To the design office

We run the day rooms of a group of public hospitals. Evening staff are few, and many patients can't fetch a drink themselves. We need an indoor wheeled robot with one six-axis arm, a two-finger gripper and a camera head that turns and nods. It drives to a shelf, takes a drink and hands it over. We will tender for 100 a year and accept each robot against the figures below. Our own technicians will maintain them with hand tools, and must be able to change a worn arm joint on site.

Drinks are gripped between 400 and 1,500 mm above the floor, up to 250 mm behind the shelf's front edge, with boards 300 mm apart. Cans and bottles are 50 to 75 mm in diameter and weigh up to 0.6 kg. We also own other tools, so the arm must carry 5 kg at its tool face. That face needs six M4 threads on a 49 mm circle, a 31.5 mm pilot bore, and a 4 mm dowel hole on the same circle.

The base may be 550 mm across at most. With its arm folded, the robot must pass a doorway 800 mm wide and 1,950 mm high, and travel at 0.8 m/s. Floors are hard and level, with door strips up to 4 mm. Rooms are at 10 to 35 °C. It may weigh 110 kg and must run 3.5 hours on a charge. Our 24 V docks have two contacts side by side, 44 mm apart and 127 mm above the floor.

Patients will stand beside it and lean on its covers with up to 100 N. The emergency stop must follow EN ISO 13850. Nothing may fall when power fails. A hand caught in a moving opening must stop the motion. After a stop, or with a flat battery, staff must be able to free the arm and push the robot away.

Regards,
Equipment purchasing

The designer's answer:

**What the shelves and the doorway ask**

The hard cases are a grip at 400 mm, a grip at 1,500 mm, and 5 kg held at full stretch beside a base that must stay narrow. The robot drives along the shelf with its arm working to the side, so it needs no sideways drive.

| Choice | Taken | Rival, and why it loses |
|---|---|---|
| Shoulder height | Lift, 610 mm stroke | Fixed shoulder at 950 mm: even with the wrist's 68 mm offset turned in its favour, the wrist must stand 482 mm up or down. Shoulder to wrist is 256 + 210 = 466 mm. |
| First arm axis | Horizontal, out of the column | Upright foot: the lowest shoulder rises from 623 to 863 mm, and the best outreach at the 400 mm grip falls from 439 to 247 mm. |
| Column | 85 mm behind the base's centre | Central column: folded width grows from 626 to 711 mm, and the payload's tipping moment by 4 Nm. |
| Lift drive | Ball screw, 10 mm lead | Belt on a 40 mm pulley: 25 kg × 9.81 × 0.02 m = 4.9 Nm from a 1.27 Nm motor, so it needs a gearbox. A broken belt also drops the arm. |
| Fingers | Parallel linkage | Singly pivoted fingers: at the same length, each pad turns about 7° between a 50 and a 75 mm can. |

The horizontal first axis has a price: J1 carries the arm's weight, so it is as large as J2.

**Torque, joint by joint**

The longest lever from J2 to the flange is 256 + √(346² + 85²) = 612 mm, with the wrist turned so that its side offset adds to the reach. The totals include the arm's own weight and are estimates still to be tested.

| Joint | 5 kg alone, Nm | Total, Nm | Motor × ratio, Nm | Reducer, lasting / peak, Nm | Rated, Nm |
|---|---|---|---|---|---|
| J1, J2 | 30 | about 58 | 0.8 × 100 = 80 | 64 / 107 | 60 |
| J3 | 17 | about 29 | 0.5 × 80 = 40 | 35 / 56 | 30 |
| J4, J5 | 8 and 7 | up to 10 | 0.25 × 80 = 20 | 14 / 30 | 14 |
| J6 | near 0 | set by the tool | 20 | 14 / 30 | 14 |

J1 to J3 have almost no reserve when holding. Acceleration draws on the peak rating. Two 4 mm dowels, 39 mm off the axis, carry J1's and J2's torque: 107 / (2 × 0.039) = 1,370 N each, or 109 MPa in shear. Crossed roller bearings carry the outputs.

Each joint is a hollow cartridge with motor, strain-wave reducer, brake, encoders and driver, built and tested on the bench. Joints built directly into the links would be lighter, but a worn one would take its link with it.

**A lift behind an open slot**

The motor gives 2π × 1.27 / 0.01 = 798 N before losses, rated at 700 N. Even 25 kg of carriage, arm and load needs only 245 N. The carriage has four blocks on two 15 mm rails. Two angular contact bearings fix the screw at the bottom. The upper bearing floats, because mast and screw grow differently by 0.24 mm over 814 mm and 25 K.

The arm's 80 mm neck passes a 90 mm slot. Each end of the slot is a soft switching edge in the stop circuit, and the lift slows to 30 mm/s over the last 150 mm.

**Keeping it upright**

Two 170 mm drive wheels stand 350 mm apart among six casters. With the casters swung inward, the nearest tipping edge on the arm's side lies 156 mm from the centre. The robot without its arm holds about 77 kg × 9.81 × 0.156 = 118 Nm, and somewhat more because the column stands behind the centre. Against it stand the payload, 5 × 9.81 × 0.749 = 37 Nm, and the arm, roughly 42 Nm. The 12.7 mm steel floor plate puts about 15 kg low down.

Springs press the drive wheels onto the floor, with 8 mm of travel down and 6 mm up. The wheel under the arm would sink into that travel under the arm's moment, so it rises only against a die spring preloaded to 12 mm × 72 N/mm = 864 N.

Wheel brakes are held to 3 Nm, because a harder stop on power loss could pitch the robot over. They therefore hold on a slope of only about 4°.

**Taking hold of a can**

A motor with an M4 screw pushes one slider, which swings both finger linkages. With 100 N on each 12 mm crank and 60 mm links, each pad presses with about 20 N. A 0.6 kg bottle then needs a friction of 5.9 / 40 = 0.15 on the rubber pads. The fingers open to 85 mm. The fine thread locks itself, so a power cut doesn't release the drink.

**Leads across moving joints**

Supply, Ethernet and the wrist camera's lead reach the carriage in a drag chain beside it. A 5 mm bundle of loose cores runs on through the joints' centre tubes. Their bore is 8.1 mm, so the 4.5 mm camera and gripper leads don't fit beside it. They go outside in a spiral wrap, which limits J6 to part of its turn.

**Pieces at 100 robots a year**

| Pieces | Material | Process and what it asks |
|---|---|---|
| Floor plate, deck | Steel S235 | Laser-cut and tapped; flat, joined by screwed posts |
| Cover and camera brackets | Steel S235 | Laser-cut and bent |
| Mast | Aluminium 6063-T6 | Extruded with screw trough, chain bay and cable channel; rail seats and their shoulders are milled, holes drilled and tapped |
| Carriage, bearing blocks, wheel carriers, gripper body | Aluminium 6061-T6 | Milled |
| Joint housings, shields, flanges | Aluminium 6061-T6 | Turned |
| Motor shafts | 42CrMo4 | Turned, seats ground |
| Six arm links | Aluminium A356 | Investment cast, 2.5 mm walls, 0.6 mm stock at the seats |
| Column panels | Aluminium 5052-H32 | Laser-cut, corners rolled |
| Front and rear cover | ABS | Vacuum-formed with 3.5° draft |
| Skirts, column cap, head, upper arm cover | Resin | Printed and painted |
| Joint caps | PA12 | Printed from powder and painted |
| Drivers, power board | FR4 | Surface mounted |

Bought parts include motors, reducers, bearings, rails, ball screw, hub wheels, battery, scanner, cameras and computer. Two 2 Nm servos move the head.

**Stopping, freeing, mending**

Any of the three latching stop buttons drops arm and lift onto spring-applied brakes at once. The wheels ramp down first, then lose their torque. Three hold-to-run buttons free arm, lift and wheels. A 24 V inlet feeds them when the battery is flat. Arm and lift must be supported while their brakes are off, because neither the joints' reducers nor the ball screw lock themselves.

Assembly starts with the floor plate, wheels and deck. The mast is built on the bench with its lift and bolted on. Electronics, the column's front panel with its flank buttons, its cap, head, arm and gripper follow, then battery, base covers and the column's rear panel. From J2 on, each joint's lead has an in-line plug behind a removable cover; J1's plug lies inside the arm's foot.

**Against the brief**

| Target | Verdict |
|---|---|
| Grip at 400 to 1,500 mm, 250 mm deep | Met in geometry: whichever way up the hand is, the wrist reaches at least 364 mm out at the bottom (351 mm once the lift stops 15 mm higher, for the edge under the arm's root) and 324 mm at the top. With the can 118 + 229 = 347 mm beyond the wrist, the wrist stays 97 mm in front of the shelf. The turns that the outside leads allow are to be tested, and how much of this reach is safe while someone leans on the column is to be worked out |
| Boards 300 mm apart | Met for a 90 mm can gripped at mid-height: the camera's top is 177 mm above the board. A bottle may be gripped up to 300 − 132 = 168 mm up, less the few millimetres by which it is lifted off, and the board's thickness if the 300 mm include it |
| 50 to 75 mm, 0.6 kg | Opening met, 85 mm; grip to be tested |
| 5 kg at the tool face | To be tested; J3 holds about 29 of 30 Nm, so a 5 kg load centred more than 20 mm beyond the face overloads it. The arm's weight has to be worked out first, and the buyer asked where the tools' centres of mass lie; if farther out, J3 needs a larger motor and reducer, and beyond 40 mm at most, J1 and J2 do too. The gripper counts toward the 5 kg |
| Tool face pattern | Met: six M4 and a 4 mm dowel hole on 49 mm, 31.5 mm bore |
| Base 550 mm | Met, about 490 mm, and under 540 mm over the hanging leads. Once the base grows to 550 mm, they must hang no farther out than it does |
| Doorway 800 × 1,950 mm | Met, about 630 × 1,735 mm |
| 0.8 m/s | Met, 1.0 m/s, only with arm folded and lift low |
| 4 mm strips | To be tested. From rest, a caster under about 300 N needs 0.5 × 300 = 150 N to climb a square edge, and the tyres pull 2 × 71 = 142 N: the robot must take strips with a run-up, or get larger casters |
| 110 kg | 87.5 kg estimated; a sum of the pieces comes nearer 100 kg. To be weighed |
| 3.5 hours | To be tested: 720 Wh allows 206 W on average, of which electronics and brakes take about 130 W |
| 24 V docks | Contacts met: side by side, 44 mm apart, 127 mm up. Charging isn't shown: the LiFePO4 battery needs about 29 V, so the buyer must be asked for the docks' voltage and current |
| 10 to 35 °C | To be tested; the large joints' drivers run hot when holding full torque, and their heat path into the links has to be worked out first |
| 100 N on covers | Brackets met for a push at their screws, 119 of S235's 235 MPa; the plastic between them to be tested. Missed for tipping with 5 kg at full stretch: 100 N at the drum's top, 0.45 m up, is 45 Nm against a reserve of about 25 Nm. On the column's cap, 1.5 m up, it is 150 Nm and may tip the robot even with its arm folded. Wheels and casters must move out to the 550 mm allowed, with ballast to 110 kg in all and a limit on the arm's reach that depends on its load. That gives at most 110 × 9.81 × (0.156 + 0.03) = 201 Nm, less 2 × 120 × 0.186 = 45 Nm for the wheel springs: 156 Nm against 150, not shown to be enough even with the arm folded, whose overhang the sum leaves out. That must be worked out; if it falls short, the buyer must be asked for a wider or heavier base. The change costs reach with 5 kg and perhaps with a drink, which has to be worked out first |
| EN ISO 13850 | To be tested; the arm can reach everything on its own side, so a single stop button on the column's back would have to be reached across it. One more, in both channels, sits 1.2 m up on each flank of the column, where nobody has to reach across the arm. A bracket on the mast backs the thin panel beside each flank button |
| Nothing falls | Brakes on every arm joint and the lift; to be tested. Missed for the head: its servos have no brakes, so it may nod. A friction disc on the tilt axis must hold it, sized once the head is weighed |
| Caught hand | Covered at the slot's ends, where 10 mm of give at 30 mm/s leaves 0.3 s to stop; missed between the arm's links, and between the arm's root and the base cover at the bottom of the lift, where there are no switching edges. One as high as the slot's, 15 mm, must go under the arm's root, and the lift must stop that much higher, because only a few millimetres are free there. Pressure-sensitive pads must go on the link nearer the column at each joint, since J3 has only about 1 Nm left. All belong in the stop circuit; how their leads pass the drag chain has to be worked out, their weight and overrun have to be tested, and their leads thicken the outside wrap |
| Freeing by hand | Missed for one person alone: with the lift's brake off, up to 25 kg hangs on whoever holds the arm. The buttons for arm and lift sit on the column's flank that faces ahead, at most about 0.85 m from the elbow; on the column's back they would take a second person. Shorted motor windings must let arm and lift sink slowly, at a speed still to be worked out. They also resist lifting the arm off a hand, and the force that this takes has to be tested. To push the robot away, one hand holds the wheels' button, 0.82 m up on the column's back; the effort is to be tested. A 24 V pack for the inlet must come with each robot |
| Joint change on site | Met with hand tools, but J1 means taking off the whole arm |
| 100 a year | Processes suit it; not costed |

The weakest point is stability. With casters swung inward and the wheel springs giving way, the reserve toward the arm's side may fall to about 25 Nm, or 2.5°. That needs a tilt test before any other.

The changes that the table asks for aren't in the model below yet, and release waits for all of them.

design.py (build123d, millimetres) builds the pieces and their assembly, and ends with product, the parts list, where each made piece names the folder of its shop programs. Part 1 of 5:

FILE: design.py
"""Mobile manipulator: round chassis, lift column, six-axis arm, two-finger gripper and a pan and tilt head."""
import math
from collections import defaultdict
from dataclasses import dataclass
from functools import cache

from build123d import *


# ---------------------------------------------------------------- sizes in common
CLEAR = {2: 2.4, 2.5: 2.9, 3: 3.4, 4: 4.5, 5: 5.5, 6: 6.6, 8: 9}  # ISO 273 clearance holes
COUNTERBORE = {3: 6.5, 4: 8, 5: 10, 6: 11, 8: 15}
PITCH = {2: 0.4, 2.5: 0.45, 3: 0.5, 4: 0.7, 5: 0.8, 6: 1, 8: 1.25}
LEAD_IN = 0.5
PRINT_PLAY = 0.5  # a side, where a printed piece fits
SLIP, BOND, PRESS = 0.04, 0.06, 0.02  # on the diameter: pilot, adhesive gap, interference
DOWEL_D, DOWEL_L, DOWEL_PROUD, DOWEL_SLIP, DOWEL_SPARE = 4, 12, 4.5, 4.03, 2.5  # pressed into one piece, a sliding fit in the other; blind holes run on past the pin
SUNK_HEAD = 8.96  # ISO 10642 M4

# ---------------------------------------------------------------- pose
ARM_Z = 666
Q1, Q2, Q3, Q4, Q5, Q6 = 0, -122, 35, 80, -90, 0
PAN, TILT = 0, 49

# ---------------------------------------------------------------- base covers
BASE_D, BASE_FLAT, COVER_WALL, SEAM = 480, 4, 3, 0.4
SKIRT_Z, LEDGE_Z, LEDGE_R, LEDGE_ROUND, SLIT_TOP = 32, 210, 168, 12, 241
DRUM_TOP, SHOULDER_TOP, RIM_H, COVER_GAP = 452, 562, 40, 1
COVER_DRAFT = 3.5  # the formed halves meet at a slight ridge
HATCH_W, HATCH_FRONT, HATCH_BACK, HATCH_R = 250, -196, -82, 10
POD_ANGLE, POD_Z, POD_W, POD_H, POD_BACK = 36, 210, 116, 42, 205
WINDOW_W, WINDOW_H, WINDOW_T, WINDOW_R = 108, 37, 2, 229
SPEAKER_Z, SPEAKER_D, SPEAKER_HOLE = 368, 50, 42
VENT_Z, VENT_W, VENT_H = 88, 26, 7
CHARGE_Z, CHARGE_W, CHARGE_H = 127, 84, 26

# ---------------------------------------------------------------- column covers and head
COLUMN_W, COLUMN_D, COLUMN_R, COLUMN_Y, PANEL_T = 210, 200, 15, 85, 1.52
COLUMN_FRONT, COLUMN_BACK = COLUMN_Y - COLUMN_D / 2, COLUMN_Y + COLUMN_D / 2
PANEL_Z0, PANEL_Z1 = 545, 1432
SLOT_W, SLOT_Z0, SLOT_Z1 = 90, 595, 1255
CAP_Z0, CAP_Z1, CAP_WALL, CAP_GAP, CAP_ROUND = 1428, 1535, 2.5, 0.7, 26
NECK_D, NECK_ROOT_D, NECK_FOOT_D, NECK_TOP, NECK_FLARE, NECK_ROUND, NECK_HOLE = 94, 128, 150, 1590, 14, 20, 58
GRILLE_D, GRILLE = 3, [(6 * k, 1463 + 6 * row) for k in range(-10, 11) for row in range(-1, 3)]
TILT_Z = 1614.5
HEAD_L, HEAD_W, HEAD_H, HEAD_RISE, HEAD_CORNER, HEAD_WALL = 170, 330, 56, 27, 14, 2.5
EYE_W, EYE_H, EYE_Z = 96, 21, 51
CAMERA_W, CAMERA_H, CAMERA_HOLES = 90, 25, 45
CAMERA_OPENING = (CAMERA_W + 4, CAMERA_H + 4)


# ---------------------------------------------------------------- arm joints, inside
@dataclass(frozen=True)
class JointSize:
    """One size of joint cartridge. z = 0 is its seat in the link, and the output faces +z."""
    name: str
    gear: int  # strain wave size
    ratio: int
    d: int  # over the reducer
    spline_d: int
    spline_pcd: int
    spline_h: int
    flex_d: int
    bearing_h: int
    stator_d: int
    rotor_d: int
    rotor_seat: int
    motor_h: int
    mount_screw: int
    flange_screw: int
    mount_count: int  # the reducer's bolt circles, as sold
    spline_count: int
    link_count: int
    board_d: int

    pcd = property(lambda j: j.d - 6)
    housing_d = property(lambda j: j.stator_d + 5)
    spline_z = property(lambda j: SHIELD_TOP + HAT_T + 1 + j.bearing_h)
    flange_z = property(lambda j: j.spline_z + j.spline_h)
    face = property(lambda j: j.flange_z + FLANGE_T)
    mouth = property(lambda j: j.face - SOCKET - LINK_GAP)
    back = property(lambda j: -j.motor_h - BACK_WALL)
    brake_z = property(lambda j: j.back - BRAKE_H)
    board_z = property(lambda j: j.brake_z - SPACER_H)
    stack_z = property(lambda j: 6 - j.motor_h)
    wave_z = property(lambda j: j.spline_z - 2)
    shaft_z = property(lambda j: j.brake_z - 4)
    tube_z = property(lambda j: j.brake_z - 7.5)
    hat_r = property(lambda j: j.d / 2 - 7.5)  # where the flexspline's bolted rim ends and its diaphragm begins
    mount_angles = property(lambda j: range(15 * j.heavy, 360, 360 // j.mount_count))
    mount_holes = property(lambda j: [polar(j.pcd / 2, a) for a in j.mount_angles])
    spline_holes = property(lambda j: circle_of(j.spline_pcd, j.spline_count, 180 / j.spline_count))
    link_holes = property(lambda j: circle_of(j.d - 12, j.link_count, 180 / j.link_count))
    dowel_angles = property(lambda j: [side * (90 - 90 / j.link_count) for side in (-1, 1)])  # not opposite, so the link fits one way only
    dowels = property(lambda j: [polar(j.d / 2 - 6, a) for a in j.dowel_angles])
    heavy = property(lambda j: j.board_d == HEAVY_BOARD_D)
    board_holes = property(lambda j: circle_of(j.board_d - 10, 3, 90))
    brake_d = property(lambda j: j.board_d - 3)
    pad_r = property(lambda j: j.board_d / 2 - 4)
    core_d = property(lambda j: 2 if j.heavy else 1.3)  # the motor's ETFE cores, 1.5 or 0.5 mm2
    core_pitch = property(lambda j: CORE_PITCH if j.heavy else 4.6)


BOARD_D, HEAVY_BOARD_D, BOARD_HOLE, BOARD_T = 55, 64, 8.5, 1.6
LARGE = JointSize("Large", 20, 100, 90, 70, 62, 8, 51, 16, 70, 42, 22, 32, 30, 20, 12, 16, 8, HEAVY_BOARD_D)
MIDDLE = JointSize("Middle", 17, 80, 80, 60, 54, 7, 43, 14, 60, 36, 20, 26, 30, 20, 12, 16, 6, HEAVY_BOARD_D)
SMALL = JointSize("Small", 14, 80, 70, 50, 44, 6, 35, 11, 50, 29, 19, 25, 25, 16, 8, 8, 4, BOARD_D)
HOUSING_FLANGE, SHIELD_TOP, HAT_T, BACK_WALL = 3, 5, 3, 6
HAT_PILOT, DIAPHRAGM_T, CUP_WALL, CUP_ROOM = 1.5, 0.5, 0.8, 1.5  # only the rim is piloted and clamped; diaphragm and cup flex freely
FLANGE_T, FLANGE_PILOT, FLANGE_DISH, FLANGE_SINK = 9, 1.5, 3, 3.5
COLLAR_D, COLLAR_T, COLLAR_Z, COLLAR_SCREWS = 28, 3, -6, [(-10.5, 0), (10.5, 0)]
COLLAR_SPIGOT, COLLAR_SEAT, COLLAR_BORE, BELL_R = 14, 3.5, 8, 2.2  # the bus plug passes the flange's hole, and the lead leaves by a bell mouth
SOCKET, RECESS, RECESS_PLAY, LINK_GAP, RIM_SCREW_Z = FLANGE_T + FLANGE_PILOT, 2, 0.1, 1, -4.5
JOURNAL_D, BEARING_D, BEARING_W, ABUTMENT_D = 15, 24, 5, 17  # bearing 6802
BEARING_SEAT, SLIDING_SEAT, WASHER_GAP = BEARING_D - PRESS / 2, BEARING_D + PRESS, 0.8
SEAL_D, SEAL_W, SEAL_Z, STACK_TOP = 21, 3, 6, -5
CORE_HOLE, CORE_PITCH = 1.8, 6  # plated holes for tinned cores of 1.5 mm2
LEAD_HOLE, LEAD_ANGLE, LEAD_NOTCH_W, LEAD_NOTCH = 6.5, 150, 9, 5.5  # the motor's cores lie along its housing, and pass the seat ring by a notch
SHAFT_END_D, SHAFT_BORE, TUBE_D, TUBE_WALL, TUBE_HOLE = 14, 11, 9.525, 0.7, 9.6
BRAKE_H, BRAKE_FLAT, SPACER_H, TUBE_BUSH_L = 10, 6.4, 9, 6
MOTOR_PADS, BRAKE_PADS, TAIL_PADS, THROUGH_PADS = 270, 355, 150, 30  # angles on the driver at which its leads are soldered in
MOTOR_RING, NONIUS_D, NONIUS_T, NONIUS_READ = (15, 19), 29, 2.5, 11.24  # radii of the motor's magnet; the output's disc, and the radius at which its maker has it read
BUS_LEAD_D, BUS_PLUG = 5, (11, 7, 14)  # a bundle of loose, fine-stranded PTFE cores with no jacket: 2 x 1.5 mm2 for 24 V, and 4 x 0.25 mm2 for CAN, the hold line and the release line
BUS_GRIP, GROMMET_NECK_D, GROMMET_RIM, TIE_W = 4.6, 7, BOARD_T + 1, 2.5  # grommet and clip squeeze the sleeved bundle to this
CLIP_RISE, CLIP_T, CLIP_REACH, CLIPPED = 13, 2, 6, ("J2", "J5", "J6")  # the joints whose tails come from a lead that twists

# ---------------------------------------------------------------- arm links
ADAPTER_Y, ADAPTER_L, ADAPTER_D, ADAPTER_BORE, ADAPTER_FLOOR = -20, 68, 124, 86, 10
FOOT_TO_J2, UPPER_ARM, FOREARM = 240.5, 256, 210
WRIST_OFFSET, WRIST_SIDE, WRIST_TO_FLANGE = 68, 85, 118
WALL, CAP_T, STOCK = 2.5, 2, 0.6  # castings, printed caps, machining stock
SEAT_T, SEAT_PILOT, RIB_W = 7, 3, 7
FOOT_D, FOOT_NECK_D, FOOT_SPIGOT, FOOT_SOCKET = 107, 98, 100, 14
J1_FACE = 60  # from J2
J1_SEAT = FOOT_TO_J2 - J1_FACE - LARGE.face
SHOULDER_D, SHOULDER_BACK, SHOULDER_MOUTH, SHOULDER_ROUND, J2_FACE = 114, -48, 52, 25, 75
LID_D, LID_HOLE, LID_PCD, J2_PLUG_Y = 62, 42, 52, 22
ELBOW_D, ELBOW_BACK, ELBOW_CAP, J3_FACE = 94, -46, 22, 52
FOREARM_ROOT_D, FOREARM_D, J4_SEAT = 80, 77, 102
J4_TURN = 135  # brings both its bus leads to the elbow cap's side
WRIST_D, WRIST_BACK, WRIST_CAP, WRIST_NECK_D, J5_FACE = 90, -42, 32, 73, 44
HAND_D, HAND_BACK, HAND_CAP, J6_SEAT = 82, -47, 20, 53
HUB_D, HUB_OVAL, HUB_TOP, HUB_CAP = 78, 12, 128, 8
UPPER_SPLIT, UPPER_FLOOR = 88, 4
UPPER_TRAY = [(88, 88, 56.5, 46.5), (80, 78, 55.5, 45.5), (73, 69, 51.5, 41.5), (68, 62, 44, 35), (65, 58, 33, 25)]  # height and radius at J2 and J3
UPPER_CROWN = [(88, 88, 57, 47), (108, 96, 57, 46), (128, 105, 55.5, 42), (143, 113, 50.5, 35), (153, 118, 42, 26), (158, 121, 30, 15)]
UPPER_SCREWS = [(s * x, y) for x, y in ((48.5, 48), (44.5, 155), (38.5, 268)) for s in (-1, 1)]
RIB_X, RIB_TOP, RIB_BAYS, HUB_WALLS = 33, 108, 4, (93, 91)  # the tray's ribs: place, height, diagonals, and the rings in which they end
TOOL_D, TOOL_WALL, TOOL_PCD, TOOL_PILOT, TOOL_BORE, TOOL_SINK = 78, 7, 49, 31.5, 41, 6.5  # six M4 and a dowel on 49 mm
FLUTES, FLUTE_D, FLUTE_DEPTH, FLUTE_L = 20, 9.525, 1, 25
FLUTE_PCD, TOOL_DOWEL = TOOL_D + FLUTE_D - 2 * FLUTE_DEPTH, [(TOOL_PCD / 2, 0)]
FOREARM_SEAM, SEAM_W, SEAM_DEPTH = 54, 1.6, 0.6
WRIST_END = J4_SEAT + SMALL.face - SOCKET - FOREARM
CAP_SEAT, CABLE_EYE, PORT_D, ADAPTER_PILOT = 3, 40, 12, 20
COVER_SLANT = 35  # the long cover lies slanted in the printer
FOOT_SCREWS, J1_SCREWS, J4_SCREWS = range(0, 360, 60), range(0, 360, 45), range(0, 360, 90)
SUNK_RISE = 3  # of the countersunk heads, over the flange's rim
ELBOW_RIBS, WRIST_RIBS, HAND_RIBS, HUB_RIBS = (135, 315), (90,), (120, 240), (80, 280)
ARM_LEAD, ARM_USB, ARM_LAMP, EARTH_SCREW = (330, 24, 62), (228, 24, 62), (132, 48, 60), (120, -20)  # angle, place along the axis, radius
USB_IN, USB_OUT, USB_PLUG_L, USB_ELBOW_H = 21, 4, 18, 9  # the feed-through's faces, from the adapter's outside, and the plugs on them
NECK_SCREWS = [(x, z) for x in (-30, 30) for z in (-12, 12)]
CONTROLLER_HOLES = [(0, -32), (0, 32)]
CONTROLLER_W, CONTROLLER_H, CONTROLLER_RISE = 44, 72, 25

# ---------------------------------------------------------------- chassis
CASTER_H, CASTER_D, CASTER_W, CASTER_TRAIL, CASTER_PLATE, CASTER_HOLES = 100, 75, 24, 15, 56, 42
CASTERS = [(x, y) for x in (-135, 135) for y in (-123, 123)] + [(x, 0) for x in (-182, 182)]  # as far out as they can swivel inside the skirt
FLOOR_T, DECK_T, POST_D, POST_H, PLATE_INSET = 12.7, 7.94, 19.05, 137, COVER_WALL + 0.3
FLOOR_TOP = CASTER_H + FLOOR_T
DECK_Z = FLOOR_TOP + POST_H
DECK_TOP = DECK_Z + DECK_T
POSTS = [(x, y) for x in (-80, 80) for y in (-100, 100)]  # the battery slides out between them
WHEEL_D, WHEEL_W, TRACK, AXLE_D, AXLE_FLAT = 170, 50, 350, 16, 7
CARRIER_Y, CARRIER_T, CARRIER_W, CARRIER_H, TONGUE_W = 132, 28, 104, 73, 38
AXLE_SCREWS, CLAMP_W, CLAMP_T, CLAMP_GAP = [(-13.5, 0), (13.5, 0)], 22, 7.94, 0.3
DROOP, BUMP, GUIDE_X, GUIDE_D, GUIDE_HEAD, BUSH_D, BUSH_L = 8, 6, 38, 12, 15.875, 14, 20  # on a level floor the carrier stands between its stops
CARRIER_Z = FLOOR_TOP + DROOP
GUIDES = [(x, y) for y in (-CARRIER_Y, CARRIER_Y) for x in (-GUIDE_X, GUIDE_X)]
SPRING_WIRE, SPRING_D, SPRING_COILS, SPRING_FREE, SPRING_FITTED = 2, 22, 8, 71, POST_H - DROOP - CARRIER_H  # 120 N on each tyre, which grips the motor's rated 71 N; 80 N at full droop
# The wheel under the arm carries the arm's moment. Its carrier rises only against a die spring (ISO 10243), which a screw holds at 865 N and sets to just touch the deck.
BUMP_AT, BUMP_SPRING_D, BUMP_FREE, BUMP_RATE, BUMP_WASHER_D, BUMP_WASHER_T = (0, -CARRIER_Y), 20, 64, 72, 23, 4
BUMP_FITTED = SPRING_FITTED - BUMP_WASHER_T
WHEEL_BRAKE = 3  # N m: with more, a loss of power could pitch the robot over
BATTERY, GUARD_W, GUARD_T, GUARD_FOOT = (250, 160, 100), 120, 1.52, 26
BATTERY_SCREWS, BATTERY_STOPS = ([(side * (BATTERY[0] / 2 + 6), k * y) for k in (-1, 1)] for side, y in ((-1, 12), (1, 50)))
GUARD_SCREWS = [(x, s * (BATTERY[1] / 2 + 18)) for x in (-45, 45) for s in (-1, 1)]
BRACKET_T, BRACKET_W, BRACKET_FOOT, BRACKET_HOLE, BRACKET_RISE, BRACKET_GAP = 4.76, 16, 34, 27, 54, 0.3
HIGH, LOW, DECK_EDGE, FLOOR_EDGE = DECK_TOP + BRACKET_RISE, CASTER_H - BRACKET_RISE, DECK_Z + DECK_T / 2, CASTER_H + FLOOR_T / 2
FRONT_SCREWS = [(167, HIGH), (193, HIGH), (95, DECK_EDGE), (265, DECK_EDGE)]  # angle, height
REAR_SCREWS = [(a, HIGH) for a in (40, 74, 286, 320)] + [(a, DECK_EDGE) for a in (85, 275)] + [(a, FLOOR_EDGE) for a in (18, 85, 275, 342)]
SKIRT_SCREWS = [(200, LOW), (265, LOW), (184, FLOOR_EDGE)]
FAR_SKIRT_SCREWS = [(360 - a, z) for a, z in SKIRT_SCREWS]
COVER_SCREWS = FRONT_SCREWS + REAR_SCREWS + SKIRT_SCREWS + FAR_SKIRT_SCREWS
SCANNER_X, SCANNER_D, SCANNER_H, SCANNER_PCD, CAMERA_PORT = -196, 60, 35, 40, 36  # it hangs through the deck, so that it scans between the pods' tops and the slit's upper edge
SCANNER_PLATE_T, SCANNER_PLATE_SCREWS = 3.04, [(12, -37), (12, 37)]
CAMERA_R, HANGER_T, HANGER_W, HANGER_FOOT, HANGER_SCREWS = 203, 2.28, 56, 22, [(-20, 15), (20, 15)]  # the front cameras stand on the floor plate, under the scan; the one astern hangs from the deck
CHARGE_X, CHARGE_SCREWS, CONTACT_SPAN = 205, [(212, -30), (212, 30)], 44
EAR, EAR_T = 6, 2  # mounting ears of the bought boxes
DECK_UNITS = {"Computer": ((110, 110, 80), (-7, -160), 0), "Ethernet switch": ((80, 54, 26), (-146, -112), 90), "Lift driver": ((90, 44, 60), (-146, 112), 90),
              "Wheel driver": ((120, 40, 70), (182, 10), 90), "Voltage converter": ((74, 56, 32), (118, -120), 90), "Safety relay": ((50, 23, 80), (-92, -168), 90),
              "Brake chopper": ((50, 40, 45), (-96, -54), 90)}  # size, place, turn
CONTACTORS = [((50, 36, 60), (139, y), 90) for y in (10, 90)]
NAVIGATOR = ((100, 46, 30), (150, 0), 90)
POWER_BOARD, POWER_AT, POWER_RISE = (140, 70), (0, -62), 10
POWER_HOLES = [(x, y) for x in (-65, 0, 65) for y in (-30, 30)]
DECK_WAYS, WAY_D = [(-151, -38), (94, -48)], 36
POWER_PLUGS = {"battery": (6, -13), "contactors": (6, 11), "chopper": (53, -28.5), "wheels": (59, -17), "lift": (59, 0), "arm": (59, 17), "hold": (50, 29), "switch": (-19, -6), "logic": (-19, 8), "safety": (-18, 29),
               "12 V": (-27, -28), "computer": (-61, -20), "network": (-61, -10), "hub": (-61, 0), "terminals": (-61, 10), "head": (-61, 20)}

# ---------------------------------------------------------------- hatch tray
TRAY_Z, TRAY_T, TRAY_W, TRAY_FRONT, TRAY_NOSE, TRAY_BACK_H, TRAY_TONGUE = 440, 2.28, 260, -186, -216, 92, 44
TRAY_WALL = [(-184, 26), (-82, 72), (-22, 88)]  # place and height along the side walls
TRAY_SCREWS = [(x, z) for x in (-84, 84) for z in (485, 520)]
USB_HUB, TERMINALS = ((126, 79, 27), (22, -78), 0), ((40, 14, 18), (-80, -132), 0)
TRAY_WAYS = [(-20, -160), (40, -160), (-100, -70)]
SPEAKER_SCREWS = 12

# ---------------------------------------------------------------- mast and lift
MAST_FOOT_T, MAST_L, MAST_W, MAST_WALL, MAST_LIP, TROUGH_W, WEB_T, TOP_T = 12.7, 1230, 192, 4, 59, 72, 7, 6.35
MAST_Z, MAST_FRONT, MAST_BACK = DECK_TOP + MAST_FOOT_T, COLUMN_FRONT + PANEL_T, COLUMN_BACK - PANEL_T
MAST_TOP = MAST_Z + MAST_L
RAIL_Y, TROUGH_Y, SCREW_Y, SEAT_W, DATUM_W, DATUM_H = 54, 84, 50, 16, 3, 2
MAST_PORTS, PORT_BOSS, PORT_CORE, PORT_THREAD = [(-90, 67), (62, 94), (-44, 168), (44, 168)], 15, 6.8, 22
MAST_BOLTS = [(s * x, y) for x, y in ((106, 5), (106, 100), (72, 168)) for s in (-1, 1)]
MAST_DOWELS, MAST_DOWEL_HOLES = [(-106, 50), (106, 50)], (6.03, 6.4)  # the first locates the foot, the second only clocks it
LIFT_LOW, LIFT_HIGH, LEAD = 623, 1233, 10
RAIL_X, RAIL_W, RAIL_Z, RAIL_L, RAIL_PITCH, RAIL_SINK = 50, 15, 567, 780, 60, 5.3  # 15 mm profile rail
RAIL_HOLES = range(RAIL_PITCH // 2, RAIL_L, RAIL_PITCH)
DATUM_X = RAIL_X + RAIL_W / 2  # two shoulders, milled with the seats, locate the rails and the screw's three bars
BLOCK_W, BLOCK_L, BLOCK_H, BLOCK_HOLES, BLOCK_AT = 34, 61, 28, 26, (-18, 78)
CARRIAGE_W, CARRIAGE_T, CARRIAGE_LOW, CARRIAGE_HIGH, CARRIAGE_RIB = 140, 12, -50, 110, 5
CARRIAGE_Y = RAIL_Y - BLOCK_H
BRIDGE_T, BRIDGE_GAP, BRIDGE_SPAN, NECK_W, NECK_H = 21, 9, 106, 80, 40
GROOVE_W, GROOVE_FLOOR = 12, 13
BRIDGE_Y = CARRIAGE_Y - CARRIAGE_T
BRIDGE_SCREWS = [(x, z) for x in (-61, 61) for z in (-18, 30, 78)]
NUT_D, NUT_L, NUT_FLANGE, NUT_PCD, NUT_BLOCK_W, NUT_BLOCK_H, NUT_Z = 28, 47, 48, 38, 56, 36, 12  # ball nut 1610, DIN 69051 flange
NUT_BLOCK_SCREWS = [(x, NUT_Z + z) for x in (-22, 22) for z in (8, 28)]
BUFFER_H, BUFFERS = 12, [(-15, -30), (15, -30)]
BAR_PLAY = 0.15  # between the shoulders; the upper block and the motor plate are tightened once the screw has lined them up
BAR_W, BAR_DEPTH, BAR_T, LOWER_T, BAR_DOWEL = 2 * DATUM_X - BAR_PLAY, 24, 12, 20, 14.5
LOWER_Z, UPPER_Z, MOTOR_Z = LIFT_LOW + CARRIAGE_LOW - BUFFER_H - LOWER_T, LIFT_HIGH + CARRIAGE_HIGH + BUFFER_H, 470
SERVO_W, SERVO_L, SERVO_PILOT, SERVO_PCD, SERVO_SHAFT = 60, 140, 50, 70, 14  # 60 mm servo face
COUPLING_SCREWS = [(11, 8), (11, 32)]
FIXED_BEARING, FLOATING_BEARING, RETAINER_T, RETAINER_SCREWS = (12, 28, 8), (10, 26, 8), 3.04, [(-20, 0), (20, 0)]
BACKING_W, BACKING_T, BACKING_Y, BAND_Z, BAND_H, BAND_T = 100, 1.21, 12.5, 1040, 18, 3
BACKING_SCREWS = [(x, z) for z in (LOWER_Z + BAR_T / 2, UPPER_Z + BAR_T / 2) for x in (-22, 22)]
LIMIT_X, LIMIT_REACH = -65, 16  # from a rail block's middle: at the buffers its steel body, which ends short of its plastic caps, covers the switch
LIMIT_SWITCHES = [(LIMIT_X, LIFT_LOW + BLOCK_AT[0] - LIMIT_REACH), (LIMIT_X, LIFT_HIGH + BLOCK_AT[1] + LIMIT_REACH)]
CHAIN_W, CHAIN_R, CHAIN_PLAY, CHAIN_Y, CHAIN_Z, CHAIN_END_L, CHAIN_FLOOR, CHAIN_SCREWS = 18, 38, 2, 7, 870, 32, 4, [(0, 6), (0, 16)]
BAY_X, BAY_BACK, BAY_WALL = CARRIAGE_W / 2, CHAIN_Y + 2 * CHAIN_R + CHAIN_W / 2 + CHAIN_PLAY, 3  # the drag chain loops fore and aft in a bay beside the carriage, whose walls guide it
CHAIN_X = BAY_X + CHAIN_PLAY + CHAIN_W / 2
CHANNEL_WAYS, CHAIN_WAYS, GROMMET_D = [(130, z) for z in (345, 375, 405, 430)], [(CHAIN_X, 970), (CHAIN_X, 995)], 16  # cable ways into the rear channel and the chain's bay
SLOT_EDGE_H, SLOT_EDGE_T, SLOT_EDGE_FOOT = 15, 5.5, 12  # each end of the slot is a soft switching edge, flush with the panel
GREASE_D = 12  # behind the main switch's opening, for the ball nut's nipple
PANEL_SCREWS = [(x, 621 + 95 * k) for k in range(9) for x in (-84, 84)]
EDGE_SCREWS = [(x, z) for x in (-64, 64) for z in (574, 732)]
REAR_PANEL_SCREWS = [(x, z) for x in (-25, 25) for z in (621, 1001, 1381)]
CAP_SCREWS, REAR_CAP_SCREWS = [(-84, 1488), (84, 1488)], [(-25, 1488), (25, 1488)]
PANEL_SEAM, BUTTON_HOLE, BUTTON_ROOM, STOP_AT, RESET_AT, SWITCH_AT = 78, 22.4, 34, (0, 1200), (0, 1120), (0, 700)  # 22 mm panel devices
RELEASE_AT, INLET_AT = (0, 820), (0, 760)  # this button frees the wheels' brakes
PANEL_DEVICES = [("Stop button", STOP_AT), ("Reset button", RESET_AT), ("Main switch", SWITCH_AT), ("Release button", RELEASE_AT), ("Rescue inlet", INLET_AT)]
PANEL_HOLES = [at for _, at in PANEL_DEVICES]
FLANK_Y, FLANK_PROP = 131, 20  # a bracket on the mast, so far below each flank button, backs the panel
FLANK_DEVICES = [("Stop button", -1, 1205), ("Stop button", 1, 1205), ("Release button", -1, 960), ("Release button", -1, 880)]  # flank and height; the last two free the brakes of arm and lift

# ---------------------------------------------------------------- neck and inside of the head
BUS_NOSE, BUS_TAIL, BUS_W, BUS_H, BUS_SPAN, HORN_D, HORN_PCD = 10, 30, 21.4, 41, 51, 20, 14  # serial bus servo
BUS_SCREWS = [(19.5, -12), (19.5, 12)]
PAN_Z, PAN_HUB_D, PAN_HUB_H, YOKE_T, YOKE_W, STAND_W, STAND_FOOT = 1557.5, 34, 12, 2.28, 40, 26, 24
YOKE_Z = PAN_Z + BUS_SPAN / 2 + PAN_HUB_H
STAND_SCREWS = [(-7, 17), (7, 17)]
HEAD_FLOOR, EYE_T, HEAD_CAMERA_X, CAMERA_WALL = 3, 1, -56, 5
HEAD_SCREWS = [(x, y) for x in (-72, 72) for y in (-140, -62, 62, 140)]
VOICE = ((70, 50, 18), (10, 85), 0)

# ---------------------------------------------------------------- gripper (y runs from the tool flange to the finger tips)
GRIP_D, GRIP_PLATE, GRIP_SPIGOT, GRIP_SPIGOT_D, GRIP_BASE, GRIP_WALL, GRIP_FLAT = 70, 20, 33, 62, 48, 5, 32
BODY_W, BODY_ROOT_W, BODY_HALF, BODY_KNEE, BODY_END, BAY_Y = 80, 56, 21, 88, 134, 111
BODY_SCREWS = [(s * x, y) for x, y in ((19, 63), (30, 102)) for s in (-1, 1)]
BASE_SCREWS, CUP_SCREWS = [(x, y) for x in (-21, 21) for y in (-13, 13)], (0, 120, 240)
GRIP_MOTOR_W, GRIP_MOTOR_Y0, GRIP_MOTOR_Y1, GRIP_SCREW_END = 20, 52, 92, 110
GRIP_LEAD_Y, FERRULE_D, FERRULE_H, FERRULE_SHANK = 72, 13, 4, (7, 5)
FERRULE_FOOT, FERRULE_DEPTH = (11, 7), 6.5  # its foot is shut in between body and lid
PIVOT_X, PIVOT_Y, LINK_SPACING, LINK_L, LINK_W, LINK_T, CRANK, CRANK_LEAD, PIN_D = 17, 122, 15, 60, 10, 4.76, 12, 13.5, 4
LINKS_H, SLIDER_T, SLIDER_W, SLIDER_TAIL = 20, 10.1, 12, 22
FINGER_L, FINGER_H, FINGER_ROOT, PAD_FACE, PAD_T, PAD_L = 69, 24, 14, 9, 2, 40
CAN_D, CAN_H, CAN_Y = 53, 90, 229
FINGER_ANGLE = math.degrees(math.asin((CAN_D / 2 + PAD_FACE - PIVOT_X) / LINK_L))
FINGER_OPEN = 35
STALK_W, STALK_FOOT, STALK_TOP, STALK_SCREWS, CAMERA_Y, CAMERA_PLATE_T = 11, 28, 105, 9.5, 119, 3.04
CAMERA_PLATE_SCREWS = [(0, 91), (0, 100)]


# ================================================================ features
CUT = Mode.SUBTRACT
ALONG_Y = Plane((0, 0, 0), x_dir=(1, 0, 0), z_dir=(0, 1, 0))
MIDDLE_POINT = [(0, 0)]


def polar(r, angle):
    return (r * math.cos(math.radians(angle)), r * math.sin(math.radians(angle)))


def circle_of(pcd, count, start=0):
    return [polar(pcd / 2, start + 360 * k / count) for k in range(count)]


def corners(a, b, centre=(0, 0)):
    return [(centre[0] + i * a / 2, centre[1] + k * b / 2) for i in (-1, 1) for k in (-1, 1)]


def pair(x, y=0):
    return [(-x, y), (x, y)]


def radial(angle, z, plane=Plane.XY):
    """The plane on the axis at height z whose normal points outward at that angle."""
    return Plane(plane.location * Plane((0, 0, z), x_dir=(*polar(1, angle + 90), 0), z_dir=(*polar(1, angle), 0)).location)


def facing(y):
    """The plane at y that looks toward -y, with x to the right and z up."""
    return Plane.XZ.offset(-y)


def outline(points, plane=Plane.XY):
    """A closed sketch. A third number at a corner is its radius or, if negative, its chamfer."""
    with BuildSketch(plane) as sketch:
        with BuildLine():
            Polyline(*[p[:2] for p in points], close=True)
        make_face()
        for x, y, size in (p for p in points if len(p) == 3):
            corner = sketch.vertices().sort_by_distance((x, y, 0))[0]
            fillet(corner, size) if size > 0 else chamfer(corner, -size)
    return sketch.sketch


def rounded_rectangle(w, h, r, centre=(0, 0), plane=Plane.XY):
    with BuildSketch(plane) as sketch:
        with Locations(centre):
            if 2 * r >= min(w, h):
                SlotOverall(max(w, h), min(w, h), rotation=90 * (h > w))
            elif r:
                RectangleRounded(w, h, r)
            else:
                Rectangle(w, h)
    return sketch.sketch


def spin(points, plane=Plane.XY, mode=Mode.ADD):
    """Revolves a profile of (radius, height) about the plane's normal."""
    revolve(outline(points, Plane(plane.origin, x_dir=plane.x_dir, z_dir=-plane.y_dir)), Axis(plane.origin, plane.z_dir), mode=mode)


def prism(points, z0, z1, plane=Plane.XY, mode=Mode.ADD):
    extrude(outline(points, plane.offset(z0)), z1 - z0, dir=plane.z_dir, mode=mode)


def pad(w, h, z0, z1, r=0, centre=(0, 0), plane=Plane.XY, mode=Mode.ADD):
    extrude(rounded_rectangle(w, h, r, centre, plane.offset(z0)), z1 - z0, dir=plane.z_dir, mode=mode)


def pocket(w, h, z0, z1, r=0, centre=(0, 0), plane=Plane.XY):
    pad(w, h, z0, z1, r, centre, plane, CUT)


def boss(d, z0, z1, at=MIDDLE_POINT, plane=Plane.XY, mode=Mode.ADD):
    with BuildSketch(plane.offset(z0)) as sketch:
        with Locations(*at):
            Circle(d / 2)
    extrude(sketch.sketch, z1 - z0, dir=plane.z_dir, mode=mode)


def holes(d, z0, z1, at=MIDDLE_POINT, plane=Plane.XY):
    boss(d, z0, z1, at, plane, CUT)


def tapped(d, z0, z1, at=MIDDLE_POINT, plane=Plane.XY):
    """Blind threads from z0 to z1; the tap drill runs three pitches further."""
    holes(d, z0, z1, at, plane)
    holes(round(d - PITCH[d] + 0.01, 1) if d > 3 else d - PITCH[d], z1, z1 + math.copysign(3 * PITCH[d], z1 - z0), at, plane)


def counterbored(d, top, bottom, at, plane=Plane.XY, sink=None):
    holes(CLEAR[d], top, bottom, at, plane)
    holes(COUNTERBORE[d], top, top + math.copysign(sink or d + 0.5, bottom - top), at, plane)


def countersunk(plane, depth):
    """A seat for an M4 countersunk head whose top lies in the plane."""
    r, head = CLEAR[4] / 2, SUNK_HEAD / 2
    spin([(0, -depth), (r, -depth), (r, r - head), (head + 2, 2), (0, 2)], plane, CUT)


def ring(outer, inner, z0, z1, plane=Plane.XY, mode=Mode.ADD):
    spin([(inner / 2, z0), (outer / 2, z0), (outer / 2, z1), (inner / 2, z1)], plane, mode)


def hexagon(across, z0, z1, mode=Mode.ADD):
    prism(circle_of(across / math.cos(math.radians(30)), 6), z0, z1, mode=mode)


def blend(part, radius):
    """Rounds the crease where two barrels run into each other."""
    fillet([e for e in part.edges() if e.geom_type == GeomType.BSPLINE], radius)


# ================================================================ chassis
def ear_holes(size, at=(0, 0), turn=0):
    return [(at[0] + x, at[1] + y) for x, y in circle_of(size[0] + 2 * EAR, 2, turn)]


def bracket_feet(height):
    return [tuple(on_drum(a, 0).offset(-COVER_WALL - BRACKET_GAP - BRACKET_HOLE).origin)[:2] for a, z in COVER_SCREWS if z == height]


def edge_threads(height, t):
    for angle in (a for a, z in COVER_SCREWS if z == height):
        tapped(4, 0, -8, plane=on_drum(angle, t / 2).offset(-PLATE_INSET))


def make_floor_plate():
    wheel, inner, outer, tongue = WHEEL_D / 2 + 4, TRACK / 2 - WHEEL_W / 2 - 3, TRACK / 2 + WHEEL_W / 2 + 3, TONGUE_W / 2 + 6
    back = CARRIER_Y - CARRIER_T / 2 - 28
    with BuildPart() as part:
        extrude(drum_section(0, PLATE_INSET), FLOOR_T)
        for side in (-1, 1):
            half = [(tongue, back, 5), (tongue, inner, 2), (wheel, inner, 5), (wheel, outer, 8)]
            prism([(hand * x, side * y, r) for hand in (1, -1) for x, y, r in half[::hand]], 0, FLOOR_T, mode=CUT)
        holes(CLEAR[8], 0, FLOOR_T, POSTS)
        holes(CLEAR[6], 0, FLOOR_T, GUIDES)
        holes(6, 0, FLOOR_T, [p for at in CASTERS for p in corners(CASTER_HOLES, CASTER_HOLES, at)])
        holes(4, 0, FLOOR_T, BATTERY_SCREWS + BATTERY_STOPS + GUARD_SCREWS + CHARGE_SCREWS + bracket_feet(LOW) + camera_feet(base_cameras()[:2], FLOOR_TOP))
        edge_threads(FLOOR_EDGE, FLOOR_T)
    return part.part


def base_cameras():
    """The backs of the two cameras in the pods and of the one that looks astern, to the dock."""
    return [plane.offset(CAMERA_R - BASE_D / 2).location for plane in (on_drum(180 + POD_ANGLE, POD_Z), on_drum(180 - POD_ANGLE, POD_Z), radial(0, POD_Z).offset(BASE_D / 2))]


def camera_foot(camera, z):
    """The place of a camera's bracket on the plate at that height."""
    way = math.copysign(1, POD_Z - z)
    return camera * Pos(0, z - POD_Z) * Plane((0, 0, 0), x_dir=(way, 0, 0), z_dir=(0, way, 0)).location


def camera_feet(cameras, z):
    return [tuple((camera_foot(camera, z) * Pos(*p)).position)[:2] for camera in cameras for p in HANGER_SCREWS]


def make_deck():
    scanner = Plane((SCANNER_X, 0, 0))
    with BuildPart() as part:
        extrude(drum_section(0, PLATE_INSET), DECK_T)
        holes(CLEAR[8], 0, DECK_T, POSTS)
        holes(CLEAR[6], 0, DECK_T, GUIDES)
        holes(COUNTERBORE[8], 0, DECK_T, MAST_PORTS + [BUMP_AT])
        holes(6, 0, DECK_T, MAST_BOLTS)
        holes(10, 0, DECK_T, BATTERY_SCREWS)  # for the driver
        holes(6 - PRESS, 0, DECK_T, MAST_DOWELS)
        holes(WAY_D, 0, DECK_T, DECK_WAYS)
        holes(4, 0, DECK_T, [p for unit in (*DECK_UNITS.values(), *CONTACTORS, NAVIGATOR) for p in ear_holes(*unit)] + bracket_feet(HIGH))
        holes(4, 0, DECK_T, camera_feet(base_cameras()[2:], DECK_Z))
        holes(3, 0, DECK_T, POWER_HOLES, Plane((*POWER_AT, 0)))
        holes(SCANNER_D + 2, 0, DECK_T, plane=scanner)
        pocket(52, 12, 0, DECK_T, 6, (SCANNER_D / 2, 0), scanner)  # way for its lead
        holes(4, 0, DECK_T, SCANNER_PLATE_SCREWS, scanner)
        edge_threads(DECK_EDGE, DECK_T)
    return part.part


def make_scanner_plate():
    x, y = SCANNER_PLATE_SCREWS[1]
    half = [(x + 14, y + 7, 5), (x - 9, y + 7, 5), (-SCANNER_PCD / 2, SCANNER_PCD / 2 + 4, 5)]
    with BuildPart() as part:
        prism([(a, hand * b, r) for hand in (1, -1) for a, b, r in half[::hand]], 0, SCANNER_PLATE_T)
        holes(CLEAR[3], 0, SCANNER_PLATE_T, circle_of(SCANNER_PCD, 3))
        holes(CLEAR[4], 0, SCANNER_PLATE_T, SCANNER_PLATE_SCREWS)
    return part.part


def make_post():
    with BuildPart() as part:
        spin([(0, 0), (POST_D / 2, 0, -1), (POST_D / 2, POST_H, -1), (0, POST_H)])
        tapped(8, 0, 16)
        tapped(8, POST_H, POST_H - 16)
    return part.part


def make_spring_guide():
    step, r = DROOP + CARRIER_H + BUMP, (GUIDE_D - BOND) / 2
    with BuildPart() as part:
        spin([(0, 0), (r, 0, -LEAD_IN), (r, step), (GUIDE_HEAD / 2, step, -0.3), (GUIDE_HEAD / 2, POST_H, -LEAD_IN), (0, POST_H)])
        tapped(6, 0, 14)
        tapped(6, POST_H, POST_H - 14)
    return part.part


def make_wheel_carrier():
    """Origin on the axle; y is up. The fork opens downward, so that the wheel drops out."""
    low, tongue, wide, end = CARRIER_Z - WHEEL_D / 2, TONGUE_W / 2, CARRIER_W / 2, CLAMP_GAP - AXLE_FLAT
    half = [(AXLE_D / 2, 0), (AXLE_D / 2, end, -LEAD_IN), (tongue, end, 1), (tongue, low, 5), (wide, low, 1), (wide, low + CARRIER_H, 1)]
    with BuildPart() as part:
        prism([(hand * p[0], *p[1:]) for hand in (1, -1) for p in half[::hand]], -CARRIER_T / 2, CARRIER_T / 2)
        holes(AXLE_D, -CARRIER_T / 2, CARRIER_T / 2)
        holes(BUSH_D - PRESS, low, low + CARRIER_H, pair(GUIDE_X), ALONG_Y)
        tapped(5, end, end + 14, AXLE_SCREWS, ALONG_Y)
        tapped(8, low + CARRIER_H, low + CARRIER_H - 18, plane=ALONG_Y)  # for the bump spring's screw
    return part.part


def make_axle_clamp():
    """It bears on the axle's flat, which takes the motor's torque."""
    with BuildPart() as part:
        pad(TONGUE_W + 8, CLAMP_W, 0, CLAMP_T, 4)
        holes(CLEAR[5], 0, CLAMP_T, AXLE_SCREWS)
    return part.part


def make_wheel_spring():
    with BuildPart() as part:
        ring(SPRING_D, SPRING_D - 2 * SPRING_WIRE, 0, SPRING_FITTED)
    return part.part


def make_battery_guard():
    y, top, low = BATTERY[1] / 2 + 2, BATTERY[2] + 1 + GUARD_T / 2, GUARD_T / 2
    with BuildPart() as part:
        bent([(-y - GUARD_FOOT, low), (-y, low), (-y, top), (y, top), (y, low), (y + GUARD_FOOT, low)], GUARD_T, -GUARD_W / 2, GUARD_W / 2, Plane.YZ)
        holes(CLEAR[4] + 0.5, 0, GUARD_T, GUARD_SCREWS)
        for side in (-1, 1):
            pocket(TONGUE_W, 32, 0, GUARD_T, 5, (0, side * (y + GUARD_FOOT)))  # way for the wheel's lead
    return part.part


def make_cover_bracket():
    """The upright's outer face is x = 0, and the foot runs toward -x."""
    middle = BRACKET_T / 2
    with BuildPart() as part:
        bent([(-middle, BRACKET_RISE + 8), (-middle, middle), (-BRACKET_FOOT, middle)], BRACKET_T, -BRACKET_W / 2, BRACKET_W / 2, Plane.XZ)
        fillet(part.edges().filter_by(Axis.X).group_by(Axis.Z)[-1], 3)
        holes(CLEAR[4], 0, BRACKET_T, [(-BRACKET_HOLE, 0)])
        holes(4, -BRACKET_T, 0, [(0, BRACKET_RISE)], Plane.YZ)
    return part.part


def camera_bracket(drop):
    """The foot lies on z = 0, and the camera's back on y = 0."""
    middle = HANGER_T / 2
    with BuildPart() as part:
        bent([(middle, drop + 7), (middle, middle), (HANGER_FOOT, middle)], HANGER_T, -HANGER_W / 2, HANGER_W / 2, Plane.YZ)
        fillet(part.edges().filter_by(Axis.Y).group_by(Axis.Z)[-1], 3)
        holes(CLEAR[4], 0, HANGER_T, HANGER_SCREWS)
        holes(CLEAR[3], -HANGER_T, 0, pair(CAMERA_HOLES / 2, drop), Plane.XZ)
    return part.part


def make_camera_hanger():
    return camera_bracket(DECK_Z - POD_Z)


def make_camera_stand():
    return camera_bracket(POD_Z - FLOOR_TOP)


def make_hatch_tray():
    """The underside of its floor is z = 0."""
    t, x = TRAY_T, TRAY_W / 2
    (front, _), (back, _) = TRAY_WALL[0], TRAY_WALL[-1]
    with BuildPart() as part:
        bent([(-x, TRAY_BACK_H), (-x, t / 2), (x, t / 2), (x, TRAY_BACK_H)], t, -back, -front, Plane.XZ)
        prism([(front, 0), *TRAY_WALL, (back, 0)], -TRAY_W, TRAY_W, Plane.YZ, Mode.INTERSECT)
        bent([(back, t / 2), (MAST_FRONT - t / 2, t / 2), (MAST_FRONT - t / 2, TRAY_BACK_H)], t, 6 - x, x - 6, Plane.YZ)
        prism([(6 - x, front), (6 - x, TRAY_FRONT - 8), (-60, TRAY_NOSE + 8), (60, TRAY_NOSE + 8), (x - 6, TRAY_FRONT - 8), (x - 6, front)], 0, t)
        bent([(TRAY_NOSE + 8, t / 2), (TRAY_NOSE + t / 2, t / 2), (TRAY_NOSE + t / 2, SPEAKER_Z - TRAY_Z - 12)], t, -TRAY_TONGUE / 2, TRAY_TONGUE / 2, Plane.YZ)
        holes(CLEAR[3], 0, t, [(a, z - TRAY_Z) for a, z in TRAY_SCREWS], facing(MAST_FRONT))
        holes(CLEAR[3], -t, 0, pair(SPEAKER_SCREWS, SPEAKER_Z - TRAY_Z), facing(TRAY_NOSE))
        holes(8, -t, 0, [(0, SPEAKER_Z - TRAY_Z)], facing(TRAY_NOSE))
        holes(5.4, 0, t, ear_holes(*USB_HUB) + ear_holes(*TERMINALS))  # for M4 clinch nuts
        holes(WAY_D, 0, t, TRAY_WAYS)
    return part.part


# ================================================================ mast and lift
def mast_section(stock=0):
    """Two lipped wings, a web with the rail seats, a trough for the screw, a bay for the drag chain, and a closed cable channel."""
    x, trough, w = MAST_W / 2, TROUGH_W / 2, MAST_WALL
    web, seat, back = RAIL_Y + 1, RAIL_Y - stock, RAIL_Y + WEB_T
    rail = [(trough, TROUGH_Y, 2), (trough, web, 1), (RAIL_X - SEAT_W / 2, web), (RAIL_X - SEAT_W / 2, seat), (DATUM_X - stock, seat),
            (DATUM_X - stock, RAIL_Y - DATUM_H), (DATUM_X + DATUM_W, RAIL_Y - DATUM_H), (DATUM_X + DATUM_W, web)]
    lip = [(x - w, MAST_FRONT + w, 3), (MAST_LIP, MAST_FRONT + w, 1), (MAST_LIP, MAST_FRONT, 1), (x, MAST_FRONT, 7)]
    channel = [(trough + w, back, 2), (trough + w, MAST_BACK, 4)]
    left = [*rail, (x - w, web, 2), *lip, (x, back, 1), *channel]
    right = [*rail, (BAY_X, web, 3), (BAY_X, BAY_BACK, 1.5), (x - w, BAY_BACK, 1.5), *lip, (x, BAY_BACK + w, 3), (BAY_X - BAY_WALL, BAY_BACK + w), (BAY_X - BAY_WALL, back, 2), *channel]
    with BuildSketch() as section:
        add(outline(right + [(-p[0], *p[1:]) for p in left[::-1]]))
        add(rounded_rectangle(TROUGH_W, MAST_BACK - TROUGH_Y - 2 * w, 2, (0, (MAST_BACK + TROUGH_Y) / 2)), mode=CUT)
        with Locations(*MAST_PORTS):
            Circle(PORT_BOSS / 2)
            Circle(PORT_CORE / 2, mode=CUT)
    return section.sketch


def make_mast():
    def lowered(points):
        return [(x, z - MAST_Z) for x, z in points]
    with BuildPart() as part:
        extrude(mast_section(), MAST_L, dir=(0, 0, 1))
        holes(8, 0, PORT_THREAD, MAST_PORTS)
        holes(8, MAST_L, MAST_L - PORT_THREAD, MAST_PORTS)
        holes(4, 0, -WEB_T, lowered(p for z in RAIL_HOLES for p in pair(RAIL_X, RAIL_Z + z)), facing(RAIL_Y))
        holes(5, 0, -WEB_T, lowered(p for z in (MOTOR_Z, LOWER_Z, UPPER_Z) for p in pair(RAIL_X, z + BAR_T / 2)), facing(RAIL_Y))
        holes(DOWEL_D - PRESS, 0, -WEB_T, lowered(pair(RAIL_X, LOWER_Z + BAR_DOWEL)), facing(RAIL_Y))
        holes(8, 0, -WEB_T, lowered(LIMIT_SWITCHES), facing(RAIL_Y))
        holes(3, 0, -MAST_WALL, lowered(PANEL_SCREWS + EDGE_SCREWS + CAP_SCREWS + TRAY_SCREWS), facing(MAST_FRONT))
        holes(3, 0, MAST_WALL, lowered(REAR_PANEL_SCREWS + REAR_CAP_SCREWS), facing(MAST_BACK))
        holes(GROMMET_D, 0, -MAST_WALL, lowered(CHAIN_WAYS), facing(BAY_BACK))
        holes(CLEAR[3], MAST_W / 2 - MAST_WALL, MAST_W / 2, lowered((CHAIN_Y + 2 * CHAIN_R, CHAIN_Z + z) for _, z in CHAIN_SCREWS), Plane.YZ)
        holes(GREASE_D, 0, -MAST_WALL, lowered([SWITCH_AT]), facing(TROUGH_Y))
        holes(GROMMET_D, -TROUGH_W / 2, -TROUGH_W / 2 - MAST_WALL, lowered(CHANNEL_WAYS), Plane.YZ)
        holes(BUTTON_ROOM, 0, MAST_WALL, lowered(PANEL_HOLES), facing(MAST_BACK))
        for _, side, z in FLANK_DEVICES:
            for d, drop in ((GROMMET_D, 0), (4, FLANK_PROP + BRACKET_HOLE)):
                holes(d, side * TROUGH_W / 2, side * (TROUGH_W / 2 + MAST_WALL), lowered([(FLANK_Y, z - drop)]), Plane.YZ)
    return part.part


def make_mast_foot():
    x = MAST_W / 2 + 21
    with BuildPart() as part:
        prism([(-x, MAST_FRONT, 8), (x, MAST_FRONT, 8), (x, MAST_BACK + 2, -35), (-x, MAST_BACK + 2, -35)], 0, MAST_FOOT_T)
        holes(CLEAR[8], 0, MAST_FOOT_T, MAST_PORTS)
        holes(CLEAR[6], 0, MAST_FOOT_T, MAST_BOLTS)
        for d, at in zip(MAST_DOWEL_HOLES, MAST_DOWELS):
            holes(d, 0, MAST_FOOT_T, [at])
        holes(COUNTERBORE[8], 0, MAST_FOOT_T, [(x, y) for x, y in GUIDES + POSTS if y > 0])
    return part.part


def stand_screws():
    return [(x - BUS_SCREWS[0][0], COLUMN_Y + side * (BUS_W / 2 + y)) for side in (-1, 1) for x, y in STAND_SCREWS]


def make_top_plate():
    with BuildPart() as part:
        pad(MAST_W + 10, 132, 0, TOP_T, 12, (0, MAST_BACK - 68))
        holes(CLEAR[8], 0, TOP_T, MAST_PORTS)
        holes(3, 0, TOP_T, stand_screws())
        holes(WAY_D, 0, TOP_T, [(16, 116)])
    return part.part

def cross_bar(half, front, back, t):
    """A bar across the two rail seats, with its origin on the ball screw."""
    seat, x = RAIL_Y - SCREW_Y, BAR_W / 2
    side = [(half, front, 2), (half, seat - BAR_DEPTH, 5), (x, seat - BAR_DEPTH, 2), (x, seat, 1), (half, seat, 5), (half, back, 2)]
    prism([(hand * a, b, r) for hand in (1, -1) for a, b, r in side[::hand]], 0, t)
    holes(CLEAR[5], 0, BAR_DEPTH, pair(RAIL_X, BAR_T / 2), facing(seat))


def make_motor_plate():
    with BuildPart() as part:
        cross_bar(SERVO_W / 2 + 1, -SERVO_W / 2 - 1, SERVO_W / 2 + 1, BAR_T)
        holes(SERVO_PILOT, 0, BAR_T)
        holes(5, 0, BAR_T, circle_of(SERVO_PCD, 4, 45))
    return part.part


def bearing_bar(t):
    cross_bar(28, BACKING_Y - SCREW_Y, 22, t)
    tapped(3, 0, -7, pair(BACKING_SCREWS[1][0], BAR_T / 2), facing(BACKING_Y - SCREW_Y))


def make_lower_bearing_block():
    _, d, w = FIXED_BEARING
    with BuildPart() as part:
        bearing_bar(LOWER_T)
        holes(d, 0, 2 * w)
        holes(d - 5, 0, LOWER_T)
        tapped(4, 0, 9, RETAINER_SCREWS)
        holes(DOWEL_SLIP, 0, DOWEL_L - WEB_T + DOWEL_SPARE, pair(RAIL_X, BAR_DOWEL), facing(RAIL_Y - SCREW_Y))
        tapped(4, LOWER_T, LOWER_T - 10, BUFFERS)
    return part.part


def make_upper_bearing_block():
    """It slides down over the 6000 bearing on the screw's end, whose outer ring floats in the H7 bore."""
    with BuildPart() as part:
        bearing_bar(BAR_T)
        holes(FLOATING_BEARING[1], 0, BAR_T)
        holes(4, 0, BAR_T, BUFFERS)
    return part.part


def make_bearing_retainer():
    with BuildPart() as part:
        pad(54, 38, 0, RETAINER_T, 10)
        holes(FIXED_BEARING[1] - 4, 0, RETAINER_T)
        holes(CLEAR[4], 0, RETAINER_T, RETAINER_SCREWS)
    return part.part


def block_screws():
    return [p for z in BLOCK_AT for at in pair(RAIL_X, z) for p in corners(BLOCK_HOLES, BLOCK_HOLES, at)]


def carriage_pad(t):
    pad(CARRIAGE_W, CARRIAGE_HIGH - CARRIAGE_LOW, 0, t, 4, (0, (CARRIAGE_HIGH + CARRIAGE_LOW) / 2))


def make_carriage_plate():
    ends = (CARRIAGE_HIGH, CARRIAGE_LOW)
    with BuildPart() as part:
        carriage_pad(CARRIAGE_T)
        prism([(x, y) for x, ys in ((NUT_BLOCK_W / 2, ends), (RAIL_X - BLOCK_W / 2, ends[::-1])) for y in ys], -CARRIAGE_RIB, 0)  # datum of the nut block and of one rail's blocks
        counterbored(4, CARRIAGE_T, 0, block_screws())
        counterbored(5, CARRIAGE_T, 0, NUT_BLOCK_SCREWS)
        holes(6, 0, CARRIAGE_T, BRIDGE_SCREWS)
    return part.part


def make_arm_bridge():
    """It straddles the slot's backing, and its neck reaches through the slot."""
    top = BRIDGE_Y - ADAPTER_Y
    with BuildPart() as part:
        carriage_pad(BRIDGE_T)
        pocket(BRIDGE_SPAN, 2 * CARRIAGE_HIGH, 0, BRIDGE_GAP)
        pad(NECK_W, NECK_H, BRIDGE_T, top, 4)
        boss(ADAPTER_PILOT - BOND, top, top + 3)
        pocket(CARRIAGE_W, GROOVE_W, GROOVE_FLOOR, top + 3, GROOVE_W / 2, ((CARRIAGE_W - GROOVE_W) / 2, 0))  # cable way
        holes(2 * GROOVE_W, GROOVE_FLOOR, top, [(CARRIAGE_W / 2 + 5, 0)])  # its mouth
        tapped(3, CARRIAGE_W / 2, CARRIAGE_W / 2 - 7, [(CARRIAGE_LOW + y, BRIDGE_Y - CHAIN_Y) for _, y in CHAIN_SCREWS], Plane.YZ)
        counterbored(6, BRIDGE_T, 0, BRIDGE_SCREWS)
        tapped(6, top, top - 17, NECK_SCREWS)
    return part.part


def make_nut_block():
    reach = SCREW_Y - CARRIAGE_Y
    with BuildPart() as part:
        pad(NUT_BLOCK_W, 2 * reach, 0, NUT_BLOCK_H, 2)
        holes(NUT_D, 0, NUT_BLOCK_H)
        tapped(5, 0, 12, circle_of(NUT_PCD, 4, 45))
        tapped(5, 0, -11, [(x, z - NUT_Z) for x, z in NUT_BLOCK_SCREWS], facing(-reach))
    return part.part


def make_slot_backing():
    low, high = LOWER_Z, UPPER_Z + BAR_T
    with BuildPart() as part:
        pad(BACKING_W, high - low, 0, BACKING_T, 3, (0, (high + low) / 2))
        holes(CLEAR[3], 0, BACKING_T, BACKING_SCREWS)
    return part.part


def make_backing_band():
    with BuildPart() as part:
        pad(BACKING_W, BAND_H, 0, BAND_T, 1)
    return part.part


# ================================================================ base covers
def drum_section(z, inset=0):
    return rounded_rectangle(BASE_D - 2 * inset, BASE_D - 2 * inset, (BASE_D - BASE_FLAT) / 2 - inset, plane=Plane.XY.offset(z))


def shoulder_line(side, share, rate=0, wall=0, seam=SEAM):
    """Half the cover's inside between drum (share 0) and column (share 1); with a wall, its outside."""
    drum = (BASE_D / 2 - COVER_WALL,) * 3 + ((BASE_D - BASE_FLAT) / 2 - COVER_WALL,)
    draft = math.tan(math.radians(COVER_DRAFT))
    crown = draft * COLUMN_W / 2
    column = (-COLUMN_FRONT - crown - 2 * COVER_WALL, COLUMN_W / 2 - 2 * COVER_WALL, COLUMN_BACK - crown - COVER_WALL, COLUMN_R)
    front, wide, back, r = (a + share * (b - a) for a, b in zip(drum, column))
    lean_front, lean_wide, lean_back, lean_r = (rate * (b - a) for a, b in zip(drum, column))
    x, line = wide + wall * math.hypot(1, lean_wide), []
    for way, y, lean in ((-1, front, lean_front), (1, back, lean_back)):
        slant = (lean + lean_wide) / math.sqrt(2) - (math.sqrt(2) - 1) * lean_r
        grow = ((math.hypot(1, lean) + math.hypot(1, lean_wide)) / math.sqrt(2) - math.hypot(1, slant)) / (math.sqrt(2) - 1)
        corner = r + wall * grow
        y += wall * math.hypot(1, lean) + corner * (math.hypot(1, draft) - 1)
        line += [(side * seam, way * (y + (x - corner - seam) * draft)), (side * x, way * (y - corner * draft), corner)][::-way]
    return line
